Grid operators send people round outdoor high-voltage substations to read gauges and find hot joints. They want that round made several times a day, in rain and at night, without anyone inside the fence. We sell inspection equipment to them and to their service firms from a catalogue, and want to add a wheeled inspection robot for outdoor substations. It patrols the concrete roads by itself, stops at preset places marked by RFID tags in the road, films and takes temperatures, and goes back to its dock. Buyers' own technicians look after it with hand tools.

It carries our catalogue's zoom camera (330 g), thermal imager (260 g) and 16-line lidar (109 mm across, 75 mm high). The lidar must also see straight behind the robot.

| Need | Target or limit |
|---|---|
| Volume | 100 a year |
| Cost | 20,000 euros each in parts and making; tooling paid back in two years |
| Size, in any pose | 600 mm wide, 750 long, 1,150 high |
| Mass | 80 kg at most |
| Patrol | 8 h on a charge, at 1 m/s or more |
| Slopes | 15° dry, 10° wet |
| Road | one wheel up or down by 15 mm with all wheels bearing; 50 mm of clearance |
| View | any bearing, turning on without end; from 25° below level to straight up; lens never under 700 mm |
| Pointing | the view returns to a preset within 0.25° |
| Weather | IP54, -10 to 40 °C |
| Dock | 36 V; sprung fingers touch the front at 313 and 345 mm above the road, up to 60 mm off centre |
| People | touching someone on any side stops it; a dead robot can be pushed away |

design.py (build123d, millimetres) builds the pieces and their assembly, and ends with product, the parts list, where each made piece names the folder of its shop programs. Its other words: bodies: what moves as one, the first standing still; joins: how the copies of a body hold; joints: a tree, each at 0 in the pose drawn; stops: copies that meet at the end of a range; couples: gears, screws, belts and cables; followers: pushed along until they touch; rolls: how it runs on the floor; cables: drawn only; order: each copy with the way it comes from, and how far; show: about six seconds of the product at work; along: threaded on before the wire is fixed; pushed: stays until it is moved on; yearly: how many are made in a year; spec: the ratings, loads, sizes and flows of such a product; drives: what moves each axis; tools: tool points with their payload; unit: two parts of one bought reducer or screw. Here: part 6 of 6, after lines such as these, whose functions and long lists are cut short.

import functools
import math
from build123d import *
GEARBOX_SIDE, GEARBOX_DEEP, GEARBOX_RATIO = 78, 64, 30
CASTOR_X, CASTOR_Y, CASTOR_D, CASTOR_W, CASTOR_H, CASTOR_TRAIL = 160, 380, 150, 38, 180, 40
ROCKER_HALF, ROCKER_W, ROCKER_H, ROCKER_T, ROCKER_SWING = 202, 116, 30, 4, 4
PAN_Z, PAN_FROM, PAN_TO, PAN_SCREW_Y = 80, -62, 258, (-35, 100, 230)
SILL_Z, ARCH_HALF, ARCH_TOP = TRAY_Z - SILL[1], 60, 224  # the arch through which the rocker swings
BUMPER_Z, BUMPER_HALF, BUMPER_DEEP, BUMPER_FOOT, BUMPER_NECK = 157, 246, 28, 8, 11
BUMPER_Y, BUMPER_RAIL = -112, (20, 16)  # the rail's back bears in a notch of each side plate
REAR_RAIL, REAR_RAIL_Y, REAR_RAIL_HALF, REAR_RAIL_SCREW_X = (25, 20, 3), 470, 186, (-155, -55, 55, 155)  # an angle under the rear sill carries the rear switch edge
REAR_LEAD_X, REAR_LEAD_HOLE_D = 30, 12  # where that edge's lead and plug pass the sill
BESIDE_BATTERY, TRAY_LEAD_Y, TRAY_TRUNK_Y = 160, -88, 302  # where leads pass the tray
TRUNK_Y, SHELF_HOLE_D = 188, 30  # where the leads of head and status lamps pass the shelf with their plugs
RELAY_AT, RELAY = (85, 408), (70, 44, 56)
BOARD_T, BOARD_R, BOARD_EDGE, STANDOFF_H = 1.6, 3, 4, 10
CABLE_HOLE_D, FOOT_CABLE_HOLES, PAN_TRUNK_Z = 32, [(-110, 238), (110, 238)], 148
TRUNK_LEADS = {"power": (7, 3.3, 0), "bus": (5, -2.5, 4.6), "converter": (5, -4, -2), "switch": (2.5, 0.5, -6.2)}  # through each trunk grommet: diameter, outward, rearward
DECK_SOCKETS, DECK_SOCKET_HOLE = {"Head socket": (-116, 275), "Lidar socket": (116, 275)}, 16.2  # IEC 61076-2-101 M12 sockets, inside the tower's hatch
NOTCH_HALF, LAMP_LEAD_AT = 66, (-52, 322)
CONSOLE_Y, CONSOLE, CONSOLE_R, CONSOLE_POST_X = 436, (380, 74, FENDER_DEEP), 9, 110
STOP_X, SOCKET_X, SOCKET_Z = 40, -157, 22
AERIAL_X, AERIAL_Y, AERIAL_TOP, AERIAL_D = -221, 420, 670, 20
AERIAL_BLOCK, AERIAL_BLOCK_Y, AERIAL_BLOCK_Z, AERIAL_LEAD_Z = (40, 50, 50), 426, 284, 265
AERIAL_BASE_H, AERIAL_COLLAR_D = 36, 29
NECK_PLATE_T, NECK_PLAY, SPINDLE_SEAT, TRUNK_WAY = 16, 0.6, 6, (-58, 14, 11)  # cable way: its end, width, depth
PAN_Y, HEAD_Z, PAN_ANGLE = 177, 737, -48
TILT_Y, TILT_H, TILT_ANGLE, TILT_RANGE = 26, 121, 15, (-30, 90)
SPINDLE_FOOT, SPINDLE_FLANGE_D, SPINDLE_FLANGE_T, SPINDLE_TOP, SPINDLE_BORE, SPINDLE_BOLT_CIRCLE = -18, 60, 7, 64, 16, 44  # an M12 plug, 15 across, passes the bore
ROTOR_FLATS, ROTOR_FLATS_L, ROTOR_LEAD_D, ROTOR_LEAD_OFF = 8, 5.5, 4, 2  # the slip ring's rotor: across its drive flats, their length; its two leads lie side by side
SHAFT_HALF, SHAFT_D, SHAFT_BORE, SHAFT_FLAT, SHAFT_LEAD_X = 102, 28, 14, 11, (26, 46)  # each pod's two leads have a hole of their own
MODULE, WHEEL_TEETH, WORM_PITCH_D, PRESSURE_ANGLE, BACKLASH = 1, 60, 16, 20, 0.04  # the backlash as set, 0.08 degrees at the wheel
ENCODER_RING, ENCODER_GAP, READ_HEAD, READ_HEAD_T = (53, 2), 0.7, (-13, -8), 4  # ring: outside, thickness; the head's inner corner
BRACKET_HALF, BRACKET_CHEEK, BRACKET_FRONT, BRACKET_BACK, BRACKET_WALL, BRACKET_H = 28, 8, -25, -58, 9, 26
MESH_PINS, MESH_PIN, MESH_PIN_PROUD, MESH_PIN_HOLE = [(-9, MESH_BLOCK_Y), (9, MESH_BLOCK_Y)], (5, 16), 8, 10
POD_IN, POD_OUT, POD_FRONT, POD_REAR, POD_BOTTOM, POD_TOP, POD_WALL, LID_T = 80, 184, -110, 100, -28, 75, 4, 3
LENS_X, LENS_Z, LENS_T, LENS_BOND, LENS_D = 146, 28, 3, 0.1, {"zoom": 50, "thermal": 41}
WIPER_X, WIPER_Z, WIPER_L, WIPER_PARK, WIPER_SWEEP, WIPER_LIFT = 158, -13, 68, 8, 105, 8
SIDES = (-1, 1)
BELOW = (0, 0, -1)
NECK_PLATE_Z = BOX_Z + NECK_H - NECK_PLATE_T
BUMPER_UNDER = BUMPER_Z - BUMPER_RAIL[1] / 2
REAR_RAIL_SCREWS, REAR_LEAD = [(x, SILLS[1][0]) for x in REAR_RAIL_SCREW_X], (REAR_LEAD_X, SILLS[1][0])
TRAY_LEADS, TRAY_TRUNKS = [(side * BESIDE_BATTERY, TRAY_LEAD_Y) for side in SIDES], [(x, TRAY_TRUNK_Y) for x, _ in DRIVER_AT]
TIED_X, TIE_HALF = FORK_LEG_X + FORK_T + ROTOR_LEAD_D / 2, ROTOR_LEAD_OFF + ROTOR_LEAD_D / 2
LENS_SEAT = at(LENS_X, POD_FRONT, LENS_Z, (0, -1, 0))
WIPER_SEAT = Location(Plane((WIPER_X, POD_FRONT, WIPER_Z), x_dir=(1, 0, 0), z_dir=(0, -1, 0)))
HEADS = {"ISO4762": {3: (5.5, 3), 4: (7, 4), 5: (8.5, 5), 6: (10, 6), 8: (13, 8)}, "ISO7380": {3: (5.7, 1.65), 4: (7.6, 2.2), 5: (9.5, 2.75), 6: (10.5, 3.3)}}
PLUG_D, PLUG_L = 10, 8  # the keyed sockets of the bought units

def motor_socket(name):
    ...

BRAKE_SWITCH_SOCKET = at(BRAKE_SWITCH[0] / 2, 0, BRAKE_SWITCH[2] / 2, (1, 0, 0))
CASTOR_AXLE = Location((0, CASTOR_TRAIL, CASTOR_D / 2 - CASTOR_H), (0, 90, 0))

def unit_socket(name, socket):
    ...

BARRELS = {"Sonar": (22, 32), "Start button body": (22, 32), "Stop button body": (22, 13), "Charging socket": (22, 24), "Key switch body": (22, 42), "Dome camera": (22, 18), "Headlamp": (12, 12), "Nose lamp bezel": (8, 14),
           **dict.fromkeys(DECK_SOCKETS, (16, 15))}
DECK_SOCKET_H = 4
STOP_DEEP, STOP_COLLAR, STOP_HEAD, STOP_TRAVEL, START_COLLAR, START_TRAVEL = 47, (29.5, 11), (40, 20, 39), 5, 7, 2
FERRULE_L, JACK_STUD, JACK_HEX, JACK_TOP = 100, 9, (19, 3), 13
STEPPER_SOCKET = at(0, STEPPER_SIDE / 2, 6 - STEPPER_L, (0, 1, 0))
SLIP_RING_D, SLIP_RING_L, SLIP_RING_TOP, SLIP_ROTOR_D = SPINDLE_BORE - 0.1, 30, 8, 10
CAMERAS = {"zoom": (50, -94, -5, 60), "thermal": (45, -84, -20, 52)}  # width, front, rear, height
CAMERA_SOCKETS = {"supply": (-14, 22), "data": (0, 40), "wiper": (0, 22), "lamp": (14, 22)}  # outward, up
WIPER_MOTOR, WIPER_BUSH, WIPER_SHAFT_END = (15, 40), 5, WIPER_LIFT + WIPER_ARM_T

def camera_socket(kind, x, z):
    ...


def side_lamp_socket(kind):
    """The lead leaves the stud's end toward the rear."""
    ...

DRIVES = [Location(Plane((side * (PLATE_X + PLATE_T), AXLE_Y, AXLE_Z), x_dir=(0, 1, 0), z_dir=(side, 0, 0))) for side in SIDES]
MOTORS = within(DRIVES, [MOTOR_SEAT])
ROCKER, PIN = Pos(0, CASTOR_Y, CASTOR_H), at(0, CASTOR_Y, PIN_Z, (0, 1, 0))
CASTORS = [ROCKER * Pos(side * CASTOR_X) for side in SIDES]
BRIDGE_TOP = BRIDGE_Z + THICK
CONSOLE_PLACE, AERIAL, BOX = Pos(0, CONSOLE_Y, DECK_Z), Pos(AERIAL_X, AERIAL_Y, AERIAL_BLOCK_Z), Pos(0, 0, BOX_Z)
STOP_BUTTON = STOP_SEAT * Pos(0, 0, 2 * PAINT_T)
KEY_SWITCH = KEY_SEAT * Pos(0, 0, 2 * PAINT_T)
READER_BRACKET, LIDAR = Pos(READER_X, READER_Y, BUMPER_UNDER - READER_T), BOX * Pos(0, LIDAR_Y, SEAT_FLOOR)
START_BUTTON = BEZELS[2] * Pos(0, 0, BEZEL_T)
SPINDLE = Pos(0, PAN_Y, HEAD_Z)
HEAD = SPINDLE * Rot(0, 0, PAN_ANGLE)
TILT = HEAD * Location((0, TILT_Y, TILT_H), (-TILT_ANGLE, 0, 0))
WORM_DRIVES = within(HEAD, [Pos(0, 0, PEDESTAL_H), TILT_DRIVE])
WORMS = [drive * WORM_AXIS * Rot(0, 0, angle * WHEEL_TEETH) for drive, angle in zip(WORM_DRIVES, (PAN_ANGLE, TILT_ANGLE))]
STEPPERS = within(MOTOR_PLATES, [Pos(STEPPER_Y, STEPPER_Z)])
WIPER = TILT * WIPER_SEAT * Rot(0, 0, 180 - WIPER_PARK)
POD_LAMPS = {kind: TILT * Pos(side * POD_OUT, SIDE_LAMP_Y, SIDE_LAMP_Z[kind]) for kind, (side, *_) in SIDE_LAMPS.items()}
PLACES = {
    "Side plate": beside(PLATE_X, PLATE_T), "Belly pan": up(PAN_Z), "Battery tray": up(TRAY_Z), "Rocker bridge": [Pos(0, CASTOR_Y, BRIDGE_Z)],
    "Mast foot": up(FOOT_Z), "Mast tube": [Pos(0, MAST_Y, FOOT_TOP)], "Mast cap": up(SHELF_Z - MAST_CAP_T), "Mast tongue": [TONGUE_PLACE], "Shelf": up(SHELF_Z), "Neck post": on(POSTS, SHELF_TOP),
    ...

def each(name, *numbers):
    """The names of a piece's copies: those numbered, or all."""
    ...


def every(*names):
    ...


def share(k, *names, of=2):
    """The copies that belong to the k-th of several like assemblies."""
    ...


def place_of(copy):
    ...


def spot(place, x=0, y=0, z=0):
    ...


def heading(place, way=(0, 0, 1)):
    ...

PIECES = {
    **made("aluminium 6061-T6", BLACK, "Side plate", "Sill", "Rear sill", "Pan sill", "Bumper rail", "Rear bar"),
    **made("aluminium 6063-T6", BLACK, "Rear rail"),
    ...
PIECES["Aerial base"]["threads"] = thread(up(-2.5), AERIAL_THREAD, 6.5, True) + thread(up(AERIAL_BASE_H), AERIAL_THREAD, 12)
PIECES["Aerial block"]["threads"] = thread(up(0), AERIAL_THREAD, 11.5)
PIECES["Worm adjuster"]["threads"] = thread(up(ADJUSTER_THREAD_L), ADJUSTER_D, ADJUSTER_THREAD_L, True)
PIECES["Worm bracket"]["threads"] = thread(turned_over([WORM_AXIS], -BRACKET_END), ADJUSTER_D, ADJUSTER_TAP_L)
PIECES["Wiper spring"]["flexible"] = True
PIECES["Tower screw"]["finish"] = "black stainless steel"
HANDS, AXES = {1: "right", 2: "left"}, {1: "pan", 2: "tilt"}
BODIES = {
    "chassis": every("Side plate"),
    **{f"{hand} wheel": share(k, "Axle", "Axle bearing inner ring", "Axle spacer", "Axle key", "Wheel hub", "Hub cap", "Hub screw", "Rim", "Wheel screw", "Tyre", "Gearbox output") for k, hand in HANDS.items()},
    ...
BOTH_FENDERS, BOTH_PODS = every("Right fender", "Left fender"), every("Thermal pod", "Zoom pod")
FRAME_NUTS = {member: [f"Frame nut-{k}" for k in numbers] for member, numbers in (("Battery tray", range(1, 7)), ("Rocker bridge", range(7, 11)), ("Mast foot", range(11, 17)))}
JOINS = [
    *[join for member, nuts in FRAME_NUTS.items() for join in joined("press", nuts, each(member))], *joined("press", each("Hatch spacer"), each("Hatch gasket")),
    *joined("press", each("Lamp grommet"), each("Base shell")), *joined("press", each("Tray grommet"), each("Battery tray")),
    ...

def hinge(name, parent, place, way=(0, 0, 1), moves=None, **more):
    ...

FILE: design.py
JOINTS = [
    *[joint for k, hand in HANDS.items() for joint in (hinge(f"{hand} wheel", "chassis", Pos(DRIVES[k - 1].position), (1, 0, 0)), hinge(f"{hand} motor", "chassis", MOTORS[k - 1]))],
    hinge("rocker", "chassis", PIN, range=[-ROCKER_SWING, ROCKER_SWING], holds_by="load"),  # it swings when the castors stand at different heights
    *[joint for k, hand in HANDS.items() for joint in (hinge(f"{hand} fork", "rocker", CASTORS[k - 1]), hinge(f"{hand} castor", f"{hand} fork", CASTORS[k - 1] * CASTOR_AXLE))],
    *[{**hinge(name, "chassis", place, BELOW, range=[0, travel]), "type": "slide"} for name, place, travel in (("stop button", STOP_BUTTON, STOP_TRAVEL), ("start button", START_BUTTON, START_TRAVEL))],
    hinge("key", "chassis", KEY_SWITCH, BELOW, range=[0, 90]), *[hinge(f"{hand} brake release", "chassis", PLACES["Brake release"][k - 1], range=[0, 90]) for k, hand in HANDS.items()],
    hinge("pan", "chassis", SPINDLE, moves="head"), hinge("slip ring", "chassis", SPINDLE),  # the fork on the head's floor takes the slip ring's rotor round
    hinge("tilt", "head", TILT, (-1, 0, 0), "pods", range=[limit - TILT_ANGLE for limit in TILT_RANGE]),
    *[joint for k, axis in AXES.items() for joint in (hinge(f"{axis} worm", "head", WORMS[k - 1]), hinge(f"{axis} motor", "head", STEPPERS[k - 1]))],
    hinge("wiper", "pods", WIPER, BELOW, range=[0, WIPER_SWEEP]),
]


def put(names, way=(0, 0, 1), travel=40, *onward):
    """Comes in along way, which counts in the first copy's own coordinates, as do the moves before it."""
    place = place_of(names[0])
    if onward:
        return [{"put": names, "path": [heading(place, Vector(way) * travel), *[heading(place, move) for move in onward]]}]
    return [{"put": names, "from": heading(place, way), "travel": travel}]


def one_by_one(names, way=(0, 0, 1), travel=30):
    """Copies that come from the same side go in one step."""
    sides = {}
    for name in names:
        sides.setdefault(tuple(round(v, 3) for v in heading(place_of(name), way)), []).append(name)
    return [step for alike in sides.values() for step in put(alike, way, travel)]


def through_hatch(names, *moves):
    """The moves count in the robot's coordinates, from the copies' places outward."""
    return [{"put": names, "path": [list(move) for move in moves]}]


def bearing(name, k, way, travel):
    return put(each(f"{name} bearing inner ring", k) + each(f"{name} bearing outer ring", k), way, travel)


def group(name, steps, *way_in):
    """Built aside; its way in counts in the coordinates of its first piece."""
    first = next(copy for step in steps for copy in step.get("put", []) if copy[0] != "@")
    return [{"group": name, "steps": steps}, {**put([first], *way_in)[0], "put": [f"@{name}"]}]


def fit(names, nuts, travel=45):
    """A panel fitting from the front, and its nut from behind."""
    return put(names, travel=travel) + put(nuts, travel=22)


def drive_steps(k):
    inner, outer = 2 * k - 1, 2 * k
    axle = put(each("Axle", k)) + bearing("Axle", inner, (0, 0, 1), 70) + put(each("Axle spacer", k), travel=60) + bearing("Axle", outer, (0, 0, 1), 50) + put(each("Axle housing", k), travel=70) + put(each("Axle seal", k), BELOW, 35) + one_by_one(share(k, "Axle key"))
    gearbox = put(share(k, "Gearbox case", "Gearbox output", "Gearbox input")) + put(share(k, "Motor stator", "Motor rotor", "Motor brake", "Brake switch", "Motor encoder"), BELOW) + one_by_one(share(k, "Motor screw"))
    return [*group(f"axle {k}", axle, (0, 0, 1), 80), *put(each("Axle shim", k), BELOW, 70), *group(f"gear motor {k}", gearbox, BELOW, 70), *one_by_one(share(k, "Housing screw")),
            *put(each("Wheel hub", k)), *put(each("Hub cap", k)), *put(each("Hub screw", k)), *put(each("Release grommet", k)), *put(each("Brake release", k))]


def post_steps(k):
    return group(f"cover post {k}", put(each("Cover post", k)) + put(each("Cover insert", k)), BELOW)


def fender_steps(k):
    out = (0, 0, SIDES[k - 1])
    steps = put(BOTH_FENDERS[k - 1:k]) + put(share(k, "Fender post"), BELOW) + put(share(k, "Front window", "Rear window"), out, 10) + fit(each("Headlamp", k), each("Lamp nut", k))
    return put(share(k, "Fender cup")) + put(share(k, "Fender screw")) + group(f"fender {k}", steps, out, 80) + one_by_one(share(k, "Fender set screw"), travel=15)


def worm_drive_steps(k):
    worm = put(each("Worm shaft", k)) + put(each("Worm", k), travel=65) + put(each("Worm set screw", k), travel=10) + bearing("Worm", 2 * k - 1, BELOW, 10) + bearing("Worm", 2 * k, (0, 0, 1), 30)
    stepper = put(each("Motor plate", k)) + put(share(k, "Stepper case", "Stepper rotor"), BELOW) + one_by_one(share(k, "Stepper screw"))
    return [*put(each("Worm bracket", k)), *group(f"worm {k}", worm, (0, 0, 1), 60), *put(each("Read head", k)), *one_by_one(share(k, "Sensor screw")),
            *group(f"stepper {k}", stepper, (0, 0, 1), 50), *one_by_one(share(k, "Motor plate screw", "Thrust screw")), *put(each("Worm adjuster", k), BELOW, 15),
            *put(share(k, "Worm pulley", "Motor pulley"), BELOW), {"put": each("Timing belt", k), "in_place": "wound"}, *one_by_one(share(k, "Worm pulley screw", "Motor pulley screw"), travel=7)]


def mesh_steps(k, *way_in):
    """The drive is set down in front of the pins and slid into the wheel's throat; the mesh is set before its screws are tightened."""
    # The block's round hole takes retaining compound. The set screw beside the slot is run in first, which seats the slot's flank on its pin
    return [*group(f"{AXES[k]} drive", worm_drive_steps(k), (0, -1, 0), 5, *way_in), *put(each("Mesh block", k), (0, 0, 1), MESH_PIN_PROUD + 3, (0, -110, 0)), *put(share(k, "Mesh screw"), travel=20),
            *one_by_one(each(f"{AXES[k].title()} drive screw"))]


def sleeve_steps(k):
    steps = put(each("Bearing sleeve", k)) + bearing("Head", (1, 3, 4)[k - 1], BELOW, 10) + put(every("Pan seal", "Tilt seal")[k - 1:k], BELOW, 10)
    return group(f"sleeve {k}", steps, (0, 0, 1), 50) + one_by_one(share(k, "Sleeve screw", of=3))


def pod_steps(k):
    out, lamp = (SIDES[k - 1], 0, 0), ("Fill lamp", "Infrared lamp")[k - 1]
    plate = put(every("Thermal imager", "Zoom camera")[k - 1:k]) + put(each("Camera plate", k), (0, 0, -SIDES[k - 1])) + one_by_one(share(k, "Camera screw"))
    steps = put(BOTH_PODS[k - 1:k]) + put(every("Thermal window", "Zoom window")[k - 1:k]) + put(every(f"{lamp} housing", f"{lamp} lens"), out) + put(each("Lamp nut", k + 2), travel=10)
    if k == 2:
        wiper = put(each("Wiper arm")) + put(each("Wiper spring")) + put(each("Spring screw")) + put(each("Wiper blade"), BELOW)
        steps += put(every("Wiper motor case", "Wiper motor shaft"), BELOW, 20, (0, 100, 0)) + put(each("Small nut", 3)) + group("wiper", wiper) + put(each("Wiper set screw"), travel=8)
    steps += group(f"camera {k}", plate, (0, 0, 1), 2, (-SIDES[k - 1] * 4, 6, 0), (0, 0, 100)) + one_by_one(share(k, "Camera plate screw"))
    return group(f"pod {k}", steps, out, 30) + one_by_one(share(k, "Pod set screw")) + put(each("Pod gasket", k), (0, 0, SIDES[k - 1])) + put(each("Pod lid", k), (0, 0, SIDES[k - 1])) + one_by_one(share(k, "Lid screw"))


UNIT_SCREWS, FRAME_SCREWS = each("Unit screw"), each("Frame screw")
TILT_STEPS = [
    *put(each("Head body")), *put(share(2, "Mesh pin"), BELOW), *sleeve_steps(2),
    *group("tilt wheel", put(each("Worm wheel", 2)) + put(each("Encoder ring", 2)), (0, 0, 1), 10, heading(Rot(0, 0, -TILT_ANGLE), (-150, 0, 0))),
    *group("tilt shaft", put(each("Tilt shaft")) + put(each("Wheel key", 2)), (0, 0, 1), 180), *sleeve_steps(3), *put(each("Wheel set screw", 2), travel=110),
    # In the open body each pod's two leads are fed into their hole and out of the shaft's end, an 8 mm camera plug at a time; then the slit bushes go round them
    *put(each("Shaft bush"), travel=15), *mesh_steps(2, (0, 0, 10), (0, -110, 0)),
]
HEAD_STEPS = [
    *put(each("Head floor")), *put(share(1, "Mesh pin")), *bearing("Head", 2, BELOW, 30), *put(each("Pan spacer"), BELOW, 25), *sleeve_steps(1), *put(each("Pan spindle"), BELOW, 75), *put(each("Wheel key", 1), travel=10),
    *put(each("Head board"), travel=10), *one_by_one(share(2, "Board screw")), *put(each("Worm wheel", 1)), *put(each("Encoder ring", 1)), *put(each("Spindle nut")), *put(each("Wheel set screw", 1), travel=15),
    # The slip ring's tails go down the spindle in turn: the M12 plug alone, then each M8 plug, 10 across, beside the leads
    *put(every("Slip ring stator", "Slip ring rotor")), *put(each("Slip ring screw"), travel=15), *mesh_steps(1, (0, 0, 60)),
    # The fork slides along its channel on to the rotor's flats. A feeler on each flat centres it while its screws are tightened; then the leads are tied to it in a slack bow
    *put(each("Slip ring fork"), (1, 0, 0), 80), *put(each("Fork screw")), {"put": each("Cable tie"), "in_place": "tied"},
    *put(each("Head gasket"), travel=110), *group("head body", TILT_STEPS, (0, 0, 1), 110), *one_by_one(each("Floor screw")),
    *pod_steps(1), *pod_steps(2), *put(each("Crossbar")), *one_by_one(each("Crossbar screw"), travel=50), *put(each("Sun hood")), *one_by_one(each("Hood screw")),
    # All leads of tilt drive and pods are plugged to the board through the head's hatch, and part there when the body is lifted
    *put(each("Head hatch gasket")), *put(each("Head hatch spacer")), *put(each("Head hatch")), *put(each("Head hatch screw")),
    *group("neck plate", put(each("Neck plate")) + put(each("Neck post"), BELOW) + put(each("Neck screw")), BELOW), *one_by_one(each("Spindle screw")),
]
SHELL_STEPS = [
    *put(each("Base shell")), *one_by_one(each("End wall")), *put(each("Vent filter", 1)), *put(each("Vent filter", 2), BELOW),
    # The coax is a lead of its own, and is laid through the aerial block before that is screwed on
    *put(each("Aerial block"), (-1, 0, 0)), *one_by_one(each("Cover screw")[2:], travel=14), *one_by_one(each("Lamp grommet", 1, 2), travel=8), *fit(every(*DECK_SOCKETS), each("Socket nut")),
    *group("console", [*put(each("Console")), *post_steps(1), *post_steps(2), *fit(every("Stop button body", "Stop button head"), each("Panel nut", 7)), *put(each("Stop button contacts"), BELOW),
                       *fit(each("Charging socket"), each("Panel nut", 8)), *fit(every("Key switch body", "Key switch lock"), each("Panel nut", 9))], (0, 0, 1), 60), *one_by_one(each("Cover screw")[:2]),
]
PANEL_STEPS = [
    *put(each("Front panel")), *put(each("Charging contact")), *one_by_one(every("Contact screw", "Terminal screw")), *put(each("Bezel", 1, 2, 3)),
    *fit(each("Sonar", 1, 2), each("Panel nut", 1, 2)), *fit(every("Start button body", "Start button cap"), each("Panel nut", 3)),
]
NOSE_STEPS = [
    *put(each("Sensor box")), *fit(each("Dome camera"), each("Panel nut", 6)), *put(each("Bezel", 4, 5)), *put(each("Sonar", 3, 4)),
    *put(each("Panel nut", 4, 5), (0, 0, 1), 46, heading(place_of("Panel nut-4").inverse(), (0, 220, 0))),
    *[step for k in HANDS for step in fit(share(k, "Nose lamp bezel", "Nose lamp lens"), each("Small nut", k))],
]
TOP_STEPS = [
    *put(each("Mast cap")), *put(each("Mast tongue"), BELOW), *group("shelf", put(each("Shelf")) + put(each("Shelf bush"))), *one_by_one(each("Shelf screw")),
    *group("neck", [*put(each("Neck cover")), *one_by_one(each("Lamp frame")), *one_by_one(each("Status lamp")), *one_by_one(every("Box gasket", "Neck gasket"))], (0, 0, 1), 160),
    *group("nose", NOSE_STEPS, (0, -1, 0), 230), *one_by_one(each("Box screw")),
    *group("lidar", [*put(each("Lidar seat")), *put(each("Lidar O-ring")), *put(each("Seat O-ring"), BELOW), *put(every("Lidar housing", "Lidar window")), *one_by_one(each("Lidar screw"))]),
    *one_by_one(each("Seat screw")), *put(each("Lidar cap")), *group("head", HEAD_STEPS, (0, 0, 1), 100), *put(each("Post screw"), travel=100),
]
ORDER = [
    *put(each("Battery tray")), *one_by_one(every("Tray nut", "Guide nut") + FRAME_NUTS["Battery tray"]), *one_by_one(each("Tray grommet") + each("Trunk grommet", 1, 3), travel=8),

    *put(each("Battery guide"), BELOW), *put(each("Guide screw")), *put(each("Battery keeper")), *put(each("Keeper screw")),
    *put(each("Side plate", 1), BELOW), *put(each("Side plate", 2)), *one_by_one(FRAME_SCREWS[:6]), *put(every("Sill", "Rear sill", "Pan sill"), BELOW), *one_by_one(each("Sill screw")),
    *group("bridge", [*put(each("Rocker bridge")), *one_by_one(FRAME_NUTS["Rocker bridge"] + each("Bridge nut")), *put(each("Buffer washer"), BELOW), *put(each("Rubber buffer"), BELOW), *put(each("Lock nut")[-2:]), *put(each("Standoff"))], (0, 0, 1), 80),
    *one_by_one(FRAME_SCREWS[6:10]), *put(every("Contactor", "Safety relay")), *put(each("Bridge screw")), *put(each("Power board")), *one_by_one(share(1, "Board screw")), *put(each("Radio")), *put(each("Radio screw")),
    *put(each("Rear rail"), BELOW), *put(each("Rear rail screw")), *put(each("Rear bar"), (0, 1, 0)), *put(each("Rear bar screw"), travel=30), *put(each("Rear safety edge"), (0, -1, 0)), *put(each("Sill grommet")), *drive_steps(1), *drive_steps(2),
    *group("belly pan", [*put(each("Belly pan")), *one_by_one(each("Trunk grommet", 2, 4) + each("Drain valve")), *put(every("Servo driver", "Converter")), *one_by_one(UNIT_SCREWS[:6])], BELOW, 110), *one_by_one(each("Pan screw")),
    *group("rocker", [*put(each("Rocker")), *one_by_one(each("Rocker bush")), *[step for k in HANDS for step in put(share(k, "Castor plate", "Castor fork", "Castor rim", "Castor tyre"), BELOW)],
                      *one_by_one(each("Castor screw")), *one_by_one(each("Lock nut")[:-2], travel=14)], BELOW, 50),
    *put(each("Rocker pin"), BELOW, 135), {"put": each("Circlip"), "from": [0, 1, 0], "travel": 8},
    *group("mast", [*put(each("Mast foot")), *put(each("Mast tube")), *one_by_one(each("Rail nut") + FRAME_NUTS["Mast foot"]), *put(each("Inertial unit")), *put(share(2, "Foot screw"))], (0, 0, 1), 60),
    *one_by_one(FRAME_SCREWS[10:]),
    *group("bumper", [*put(each("Bumper rail")), *group("reader", [*put(each("Reader bracket")), *put(each("Tag reader")), *one_by_one(UNIT_SCREWS[6:])], BELOW), *one_by_one(each("Bracket screw"))], (0, -1, 0), 70),
    *one_by_one(each("Bumper screw")), *put(each("Safety edge"), (0, -1, 0)),
    *put(each("Vent baffle", 1), BELOW, 6), *put(each("Vent baffle", 2), travel=6), *[step for name in ("Upright seal", "Side seal", "Arch seal", "End seal") for step in one_by_one(each(name), travel=6)],
    *group("shell", SHELL_STEPS, (0, 0, 1), 480), *put(every("Right tower rail", "Left tower rail")), *one_by_one(each("Rail screw")),
    *fender_steps(1), *fender_steps(2),
    *[step for k in HANDS for step in group(f"wheel {k}", put(each("Rim", k)) + put(each("Tyre", k), BELOW, 60), (0, 0, 1), 60) + one_by_one(share(k, "Wheel screw"))],
    # The coax is drawn up through the aerial's base and snapped to the jack, in which its plug swivels; its slit grommet goes in through the rear opening
    *put(each("Aerial base")), *put(each("Aerial jack")), *through_hatch(each("Lamp grommet", 3), (4, 0, 0), (0, 0, 30), (45, 0, 0), (0, 90, 0)),
    *put(each("Battery"), (0, -1, 0), 430), *put(each("Battery screw"), travel=220), *put(each("Computer")), *put(share(1, "Foot screw")),
    *put(each("Tower shell"), travel=260), *put(each("Tower nut"), travel=15), *one_by_one(each("Tower washer")), *one_by_one(each("Tower screw")), *put(each("Rating plate")),
    # The top is built on a bench and lowered on to the mast. Through the tower's hatch its tongue is screwed fast, and its leads are plugged to computer and deck sockets
    *group("top", TOP_STEPS, (0, 0, 1), 160), *put(each("Tongue screw"), travel=130), *put(every("Aerial ferrule", "Aerial radome")),
    # The hatches close last, when every lead is plugged
    *one_by_one(each("Hatch gasket")), *one_by_one(each("Hatch spacer")), *group("front panel", PANEL_STEPS), *one_by_one(each("Panel screw")),
    *group("rear hatch", [*put(each("Rear hatch")), *put(each("Bezel", 6, 7)), *fit(each("Sonar", 5, 6), each("Panel nut", 10, 11))]), *one_by_one(each("Hatch screw")),
    *put(each("Tower gasket")), *put(each("Tower hatch")), *put(each("Tower hatch screw")),
]

# The harness. Each lead is a list of corners, which are rounded to three diameters

POWER_PLUGS = {**{name: (x, -38) for x, name in zip(range(-57, 58, 19), ["contacts", "head", "computer", "battery", "right driver", "left driver", "converter"])},
               **{name: (x, 38) for x, name in zip(range(-57, 58, 16), ["socket", "right sonar", "right lamp", "left lamp", "start", "left sonar", "reader", "relay"])},
               "pack": (67, 17), "guard": (41, -22), "lidar": (10, -27), **{name: (x, 25) for name, x in (("right rear sonar", -54), ("left rear sonar", -41), ("right brake", -8), ("left brake", 2))}}
HEAD_PLUGS = {**{name: (x, -11) for name, x in (("tilt encoder", -44), ("pan encoder", -32), ("pan motor", -18), ("slip ring", -1), ("tilt motor", 16), ("thermal pod", 29.5), ("zoom pod", 43.5))},
              **{name: (x, -18) for name, x in (("thermal link", 16.5), ("links", 29), ("zoom link", 41.5))}}
OVER_BATTERY, OVER_TRAY, UNDER_TRAY, UNDER_SHELF, PLUG_RUN = 364, 230, 140, 600, 22


def leaves(place, run=PLUG_RUN, depth=0):
    return [spot(place, z=depth), spot(place, z=depth + run)]


def plug(name, socket, run=PLUG_RUN, k=1):
    return leaves(PLACES[name][k - 1] * unit_socket(name, socket), run, PLUG_L)


def tail(name, k=1, run=PLUG_RUN):
    return leaves(PLACES[name][k - 1], -run, -BARRELS[name][1])


def power_plug(name, z=OVER_BATTERY):
    return leaves(PLACES["Power board"][0] * Pos(*POWER_PLUGS[name]), z - BRIDGE_TOP - STANDOFF_H - BOARD_T, BOARD_T)


def deck_plug(name):
    """From the socket, forward under the tower's leaning back and up beside the computer."""
    side = math.copysign(1, DECK_SOCKETS[name][0])
    return [*leaves(PLACES[name][0], 52, DECK_SOCKET_H), (side * 108, 246, 480), (side * 84, 226, 540)]


def head_plug(name, run=36):
    return leaves(PLACES["Head board"][0] * Pos(*HEAD_PLUGS[name]), run, BOARD_T)


def among(frame, *points):
    return [spot(frame, *point) for point in points]


def lead(d, colour, start, way, end, body="chassis", last_body=None):
    """start and end each begin at their terminal."""
    points = [Vector(point) for point in (*start, *way, *end[::-1])]
    runs = [b - a for a, b in zip(points, points[1:])]
    wanted = [0, *[3.1 * d * math.tan(math.radians(a.get_angle(b)) / 2) for a, b in zip(runs, runs[1:])], 0]
    room = [min(1, (run.length - 0.5) / max(a + b, 0.1)) for run, a, b in zip(runs, wanted, wanted[1:])]
    cuts = [want * min(a, b) for want, a, b in zip(wanted, [1, *room], [*room, 1])]
    stops = [(point, run.normalized()) for k, run in enumerate(runs) for point in (points[k] + run.normalized() * cuts[k], points[k + 1] - run.normalized() * cuts[k + 1])]
    stops = [stop for stop, after in zip(stops, [*stops[1:], None]) if not after or (after[0] - stop[0]).length > 1]
    return {"d": d, "finish": f"{colour} rubber", "through": [[last_body if last_body and k >= len(stops) - len(end) * 2 + 3 else body, [round(v, 2) for v in point], [round(v, 4) for v in way_]] for k, (point, way_) in enumerate(stops)]}


def into_pan(k, name, top):
    """Down through the tray's grommet, and forward through the belly pan's."""
    (x, y), (_, outward, rearward) = TRAY_TRUNKS[k - 1], TRUNK_LEADS[name]
    x, y, z = x + SIDES[k - 1] * outward, y + rearward, PAN_TRUNK_Z - rearward
    return [(x, y, top), (x, y, z), (x, PAN_TO - 20, z)]


def drive_leads(k):
    side, hand, feed = SIDES[k - 1], HANDS[k], plug("Contactor", HANDS[k], 23)
    to_motor = [lead(d, colour, plug("Servo driver", socket, 38, k), [], leaves(MOTORS[k - 1] * motor_socket(part), 20, PLUG_L)) for d, colour, socket, part in ((6, "orange", "motor", "power"), (3, "black", "brake", "brake"), (3.5, "green", "encoder", "encoder"))]
    return [lead(TRUNK_LEADS["power"][0], "red", feed, into_pan(k, "power", feed[-1][2]), plug("Servo driver", "power", 23, k)),
            lead(TRUNK_LEADS["bus"][0], "purple", power_plug(f"{hand} driver", 262), [(side * 16, 306, 262), *into_pan(k, "bus", OVER_TRAY), (side * 40, 200, UNDER_TRAY)], plug("Servo driver", "bus", 15, k)), *to_motor,
            lead(TRUNK_LEADS["switch"][0], "yellow", power_plug(f"{hand} brake", 282), [((-50, 30)[k - 1], CASTOR_Y, 282), *into_pan(k, "switch", 282)], leaves(PLACES["Brake switch"][k - 1] * BRAKE_SWITCH_SOCKET, 30, PLUG_L))]


def body_leads(k):
    side, (y, z) = SIDES[k - 1], LAMP_LEAD_AT
    contact = leaves(PLACES["Terminal screw"][k - 1], 20 * k, HEADS["ISO7380"][4][1])
    return [lead(4, ("red", "blue")[k - 1], power_plug("contacts", OVER_BATTERY + 5 * side), [(side * 12, -30, OVER_BATTERY + 5 * side)], contact),
            lead(3.5, "grey", power_plug(f"{HANDS[k]} sonar"), [(side * 130, -40, OVER_BATTERY)], tail("Sonar", k, 30)),
            lead(3.5, "grey", power_plug(f"{HANDS[k]} rear sonar", 330 + 20 * side), [(side * 135, 408, 330 + 20 * side)], tail("Sonar", k + 4, 44)),
            lead(3, "black", power_plug(f"{HANDS[k]} lamp"), [(side * BESIDE_BATTERY, 10, OVER_BATTERY), (side * BESIDE_BATTERY, y, z), (side * 216, y, z)], tail("Headlamp", k, 10)),
            lead(3.5, "grey", plug("Computer", ("sonar", side), 60), [(side * 48, 60, UNDER_SHELF - 6)], tail("Sonar", k + 2, 30)),
            lead(2.5, "black", plug("Computer", ("lamp", side), 60), [(side * 80, 60, UNDER_SHELF)], tail("Nose lamp bezel", k)),
            lead(2.5, "black", plug("Computer", ("status", side), 50), [(side * 66, TRUNK_Y - 3, UNDER_SHELF), (side * 66, TRUNK_Y - 3, 664)], leaves(PLACES["Status lamp"][k - 1], -22))]


def pod_leads(k):
    side, kind = SIDES[k - 1], ("thermal", "zoom")[k - 1]
    sockets_ = {name: leaves(TILT * Pos(side * LENS_X) * camera_socket(kind, side * x, z), 30, PLUG_L) for name, (x, z) in CAMERA_SOCKETS.items()}

    def from_camera(name, up):
        """Through the pod and the shaft, into a bow that lets the shaft turn."""
        x = SHAFT_LEAD_X[k - 1]
        return sockets_[name] + among(TILT, (side * 115, 40, 12 + 6 * up), (side * 115, 0, 2.2 * up), (x, 0, 2.2 * up), (x, -45, 2.2 * up))

    def bow(x):
        return among(HEAD, (x, 20, 76), (x, -12, 88), (x, -50, 108))

    leads = [lead(3.5, "black", head_plug(f"{kind} pod", 55), bow(52 + 5 * side), from_camera("supply", -1), "head", "pods"),
             lead(3, "blue", head_plug(f"{kind} link", 48), bow(47 + 5 * side), from_camera("data", 1), "head", "pods")]
    if kind == "zoom":
        leads.append(lead(2.5, "black", sockets_["wiper"], among(TILT, (WIPER_X - 4, 42, WIPER_Z)), leaves(TILT * WIPER_SEAT, -20, -POD_WALL - WIPER_MOTOR[1]), "pods"))
    return leads + [lead(2.5, "black", sockets_["lamp"], [], leaves(POD_LAMPS[kind] * side_lamp_socket(kind), CAMERAS[kind][2] + 56), "pods")]


def head_leads(k):
    motor, sensor = ([(-42, -42, 122), (-46, -12, 54), (-24, 26, 54)], [(-40, -18, 56)]) if k == 1 else ([], [(-22, 9, 54)])
    return [lead(3.5, "red", head_plug(f"{AXES[k]} motor"), among(HEAD, *motor[::-1]), leaves(STEPPERS[k - 1] * STEPPER_SOCKET, 13, PLUG_L), "head"),
            lead(2, "grey", head_plug(f"{AXES[k]} encoder"), among(HEAD, *sensor), leaves(WORM_DRIVES[k - 1] * Pos(-20, -38), 9, BRACKET_H + READ_HEAD_T), "head")]


def trunk(d, colour, start, offset_):
    """A tail of the slip ring, from its plug up the right pillar, under the neck plate and into the spindle."""
    x, z = TRUNK_WAY[0], NECK_PLATE_Z + 3.5
    return lead(d, colour, start, [(x + offset_, TRUNK_Y, UNDER_SHELF), (x + offset_, TRUNK_Y, 660), (x, PAN_Y + offset_, 680), (x, PAN_Y + offset_, z), (0, PAN_Y + offset_, z)], [spot(SPINDLE, 0, offset_, SPINDLE_TOP - SLIP_RING_L)])


def rotor_lead(colour, start, way, side, low, run):
    """From its plug round the worm wheel, up the fork's leg through the tie, and in a bow to the slip ring's rotor."""
    off, top = side * ROTOR_LEAD_OFF, SPINDLE_TOP + SLIP_RING_TOP
    return lead(ROTOR_LEAD_D, colour, start, among(HEAD, *way, (TIED_X, off, low), (TIED_X, off, top + run)), leaves(HEAD * Pos(off, 0), run, top), "head")


CABLES = [
    lead(9, "red", plug("Battery", "drives"), [], plug("Contactor", "in", 30)),
    lead(3, "red", plug("Battery", "switch"), [], tail("Key switch body", run=78)),
    lead(3.5, "purple", power_plug("pack", 308), [], plug("Battery", "data")),
    lead(5, "red", plug("Battery", "converter"), [*into_pan(1, "converter", OVER_TRAY)[1:], (-6, 205, UNDER_TRAY - 6)], plug("Converter", "in", 35)),
    lead(5, "yellow", power_plug("converter", 275), [(15, 300, 275), *into_pan(2, "converter", OVER_TRAY), (6, 205, UNDER_TRAY - 6)], plug("Converter", "out", 35)),
    lead(5, "red", power_plug("battery", 290), [], plug("Battery", "charge")),
    lead(4, "red", power_plug("socket", 300), [(SOCKET_X, CONSOLE_Y + 6, 300)], tail("Charging socket", run=16)),
    lead(3.5, "yellow", power_plug("relay", 310), [], plug("Safety relay", "supply", 20)),
    lead(3.5, "yellow", power_plug("guard", 316), [], plug("Safety relay", "drives", 26)),
    lead(4, "yellow", plug("Safety relay", "stop", 26), [], leaves(STOP_BUTTON, -40, -STOP_DEEP)),
    lead(3, "yellow", plug("Safety relay", "coil"), [], plug("Contactor", "coil")),
    lead(3, "yellow", plug("Safety relay", "edge", OVER_BATTERY - BRIDGE_TOP - RELAY[2] - PLUG_L), [(-BESIDE_BATTERY, -10, OVER_BATTERY), (*TRAY_LEADS[0], OVER_TRAY), (*TRAY_LEADS[0], BUMPER_UNDER - 12)],
         leaves(PLACES["Safety edge"][0] * Pos(-BESIDE_BATTERY, -BUMPER_FOOT / 2), -12, -BUMPER_RAIL[1] / 2)),
    lead(3, "yellow", plug("Safety relay", "rear edge", 20), [(93, 446, 310), (*REAR_LEAD, 270), (*REAR_LEAD, SILL_Z - REAR_RAIL[1] - 11)],
         leaves(PLACES["Rear safety edge"][0] * Pos(-REAR_LEAD_X, -BUMPER_FOOT / 2), -11, -BUMPER_RAIL[1] / 2)),
    lead(3.5, "grey", power_plug("start"), [(0, -30, OVER_BATTERY)], tail("Start button body", run=30)),
    lead(3, "grey", power_plug("reader"), [(BESIDE_BATTERY, -10, OVER_BATTERY), (*TRAY_LEADS[1], OVER_TRAY), (*TRAY_LEADS[1], UNDER_TRAY)], plug("Tag reader", "data", 30)),
    lead(5, "black", power_plug("computer"), [(-115, 234, OVER_BATTERY)], plug("Computer", "supply", 19)),
    lead(4, "blue", plug("Computer", "net", 16), [(112, 234, OVER_BATTERY + 4), (60, 330, OVER_BATTERY + 4)], plug("Radio", "net", 60)),
    lead(2.5, "black", plug("Computer", "inertial", 25), [(88, 190, 520), (84, 150, 520)], plug("Inertial unit", "data", 40)),
    lead(5, "blue", plug("Computer", "lidar", 80), [(39, 180, UNDER_SHELF + 4), (39, 50, UNDER_SHELF + 4)], leaves(LIDAR * Pos(-3), -50)),
    lead(4, "black", deck_plug("Lidar socket"), [(45, 180, UNDER_SHELF + 4), (45, 50, UNDER_SHELF + 4)], leaves(LIDAR * Pos(3), -50)),
    lead(4, "black", power_plug("lidar", 340), [], tail("Lidar socket", run=30)),
    lead(5, "black", power_plug("head", 320), [], tail("Head socket", run=50)),
    lead(3.5, "blue", plug("Computer", "dome", 60), [(-84, 180, UNDER_SHELF - 14), (-64, 50, UNDER_SHELF + 7)], tail("Dome camera", run=35)),
    lead(3, "black", plug("Radio", "aerial", 20), [(-140, 428, 290), (-165, AERIAL_Y, AERIAL_LEAD_Z), (AERIAL_X, AERIAL_Y, AERIAL_LEAD_Z)], [spot(AERIAL, z=AERIAL_BASE_H - JACK_STUD)]),
    trunk(5, "black", deck_plug("Head socket"), 0),
    trunk(3, "blue", plug("Computer", "thermal", 40), 4.2),
    trunk(3, "blue", plug("Computer", "zoom", 40), -4.2),
    rotor_lead("black", head_plug("slip ring", 36), [(19, 31, 51), (TIED_X, 25, 46)], 1, 45, 16),
    rotor_lead("blue", head_plug("links", 24), [(40, 20, 38)], -1, 38, 21),
    *[cable for k in HANDS for leads in (drive_leads, body_leads, head_leads, pod_leads) for cable in leads(k)],
]

product = {
    "name": "Substation inspection robot",
    "yearly": 100,
    "pieces": PIECES,
    "bodies": BODIES,
    # Screws, set screws and ring nuts have threadlocker, outer rings retaining compound, and worms and keys grease; none of these is drawn
    # Sealant closes the seams of tray, bridge and belly pan, their bend reliefs, the rims of tower and console, the screws, contacts and fittings in outer walls, and the pods on their shaft
    "joins": JOINS,
    "joints": JOINTS,
    "stops": [{"joint": "rocker", "at": side * ROCKER_SWING, "between": ["Rocker-1", f"Rubber buffer-{k}"]} for k, side in ((1, 1), (2, -1))],
    "couples": [
        *[{"follows": f"{hand} motor", "drive": f"{hand} wheel", "ratio": GEARBOX_RATIO * SIDES[k - 1], "between": share(k, "Gearbox input", "Gearbox output"), "unit": True} for k, hand in HANDS.items()],
        *[{"follows": f"{axis} worm", "drive": axis, "ratio": WHEEL_TEETH, "between": share(k, "Worm", "Worm wheel")} for k, axis in AXES.items()],
        *[{"follows": f"{axis} motor", "drive": f"{axis} worm", "between": share(k, "Motor pulley", "Worm pulley"), "belt": f"Timing belt-{k}"} for k, axis in AXES.items()],
    ],
    "followers": [{"joint": "slip ring", "between": every("Slip ring rotor", "Slip ring fork"), "pushed": True}],
    "rolls": {"along": [0, -1, 0], "wheels": [[f"{hand} {joint}", f"{tyre_}-{k}"] for joint, tyre_ in (("wheel", "Tyre"), ("castor", "Castor tyre")) for k, hand in HANDS.items()]},
    "drives": [
        *[{"joint": f"{hand} wheel", "by": share(k, "Motor stator", "Motor rotor"), "rated": 16, "peak": 34, "speed": 600, "brake": True} for k, hand in HANDS.items()],
        *[{"joint": axis, "by": share(k, "Stepper case", "Stepper rotor"), "rated": 4, "peak": 6.5, "speed": speed} for (k, axis), speed in zip(AXES.items(), (40, 30))],
        {"joint": "wiper", "by": every("Wiper motor case", "Wiper motor shaft"), "rated": 0.15, "peak": 0.3, "speed": 180},
    ],
    "tools": [{"on": "Zoom pod-1", "at": spot(TILT * LENS_SEAT), "payload_kg": 0.5}],
    # Rails: the key switch turns on the battery's outputs. 36 V 40 A goes through the contactor, 2 x 20 A peak, to the servo drivers; 36 V 10 A to the converter, and 24 V 10 A
    # from there to the power board. It fuses 24 V for the computer (4 A), the head's logic, cameras and lamps (2 A), the head's motors (3.15 A), the lidar (1 A), the brakes (1 A)
    # and relay, drivers' logic and headlamps (1.5 A), and makes 12 V 0.5 A (sonars, reader) and 5 V 0.1 A. The head board makes 12 V 2 A and 5 V 0.2 A.
    # Wheel motors, brakes and encoders: each on its servo driver (orange, black and green leads). The purple lead brings it CAN, 24 V for its logic, the brake's 24 V, both
    # channels of safe torque off, and an enable for each direction.
    # Stop button and both switch edges: the safety relay (yellow leads). An instant contact cuts the rail of pan, tilt and wiper, whose worms hold, and the drivers brake.
    # 0.8 s later its delayed contacts cut the brakes' 24 V, both torque channels and the contactor's coil, whatever drivers and controller do.
    # The relay closes again only while its feedback loop is shut: the contactor's mirror contact and both brake switches in series (yellow). So neither a welded contactor nor a
    # hand release that was left open lets the robot start; at every halt the controller reads the same switches, and drives on only if both brakes fell in.
    # The stop button latches the relay until the start button is pressed. After a bump the controller resets it; the pressed edge bars its own direction, and the robot backs off.
    # Drivers and spring brakes both stop with 15 N m a wheel, 236 N at the road, and never together. It is rated for slopes of 15 degrees dry and 10 wet. On 15 degrees gravity
    # pulls with 183 N, one wheel holds up to 13.5 N m if it stands askew, and the castors lift at 269 N; from its 0.5 m/s of descent it stops in 0.7 s and 0.19 m.
    # Within 1.5 m of what lidar or sonars find ahead or astern it creeps, at 0.15 m/s on the level and 0.1 on slopes: it then stops in 8 and 10 mm with 30 ms of reaction, within
    # the 12 by which the edge leads the button. Only the lidar watches the flanks, so it reverses and turns on the spot at that creep alone.
    # Charging: contacts (through the power board's relay) or socket, then blocking diodes and a 10 A fuse, to the battery's charge port, so that neither is ever live from
    # the battery. Below 5 degrees the charge port feeds only the pack's heater. The battery reports current and charge over CAN (purple). Front and rear sonars, start button, tag reader, headlamps: power board.
    # Chin sonars, nose and status lamps (12 V outputs), inertial unit (USB), dome camera and radio (PoE): computer.
    # Lidar: 24 V 0.5 A from the power board through its deck socket (black), and a plain Ethernet port of the computer (blue).
    # Pan and tilt steppers and the absolute encoders on their worm wheels: the head board's two drivers and SSI inputs. The drivers are set to 0.7 A, at which an axis stalls at
    # its 6.5 N m; one that lags its encoder by 0.2 degrees has met something, and is run back.
    # Each camera has an Ethernet link of its own (blue) through the tilt shaft to a socket of the head board, and on through the slip ring to its own port of the computer.
    # Its supply comes from its pod's plug on the head board (black); lamp and wiper branch off that lead at the camera
    # Ties hold the leads every 100 mm and at each plug, and the charging leads end in ring lugs; these aren't drawn
    "cables": CABLES,
    "order": ORDER,
    "show": [
        {"move": {"roll": 500}, "seconds": 1.5},
        {"move": {"pan": -PAN_ANGLE, "tilt": TILT_RANGE[0] - TILT_ANGLE}, "seconds": 1},
        {"move": {"pan": 180, "tilt": 45}, "seconds": 1.8},
        {"move": {"pan": 0, "tilt": 0, "wiper": WIPER_SWEEP}, "seconds": 1.8},
        {"move": {"wiper": 0}, "seconds": 0.5},
    ],
    "spec": {"grams": 69000, "size": [512, 670, 1009], "volts": 36, "ip": 54, "run_hours": 8},  # the mass is an estimate
}
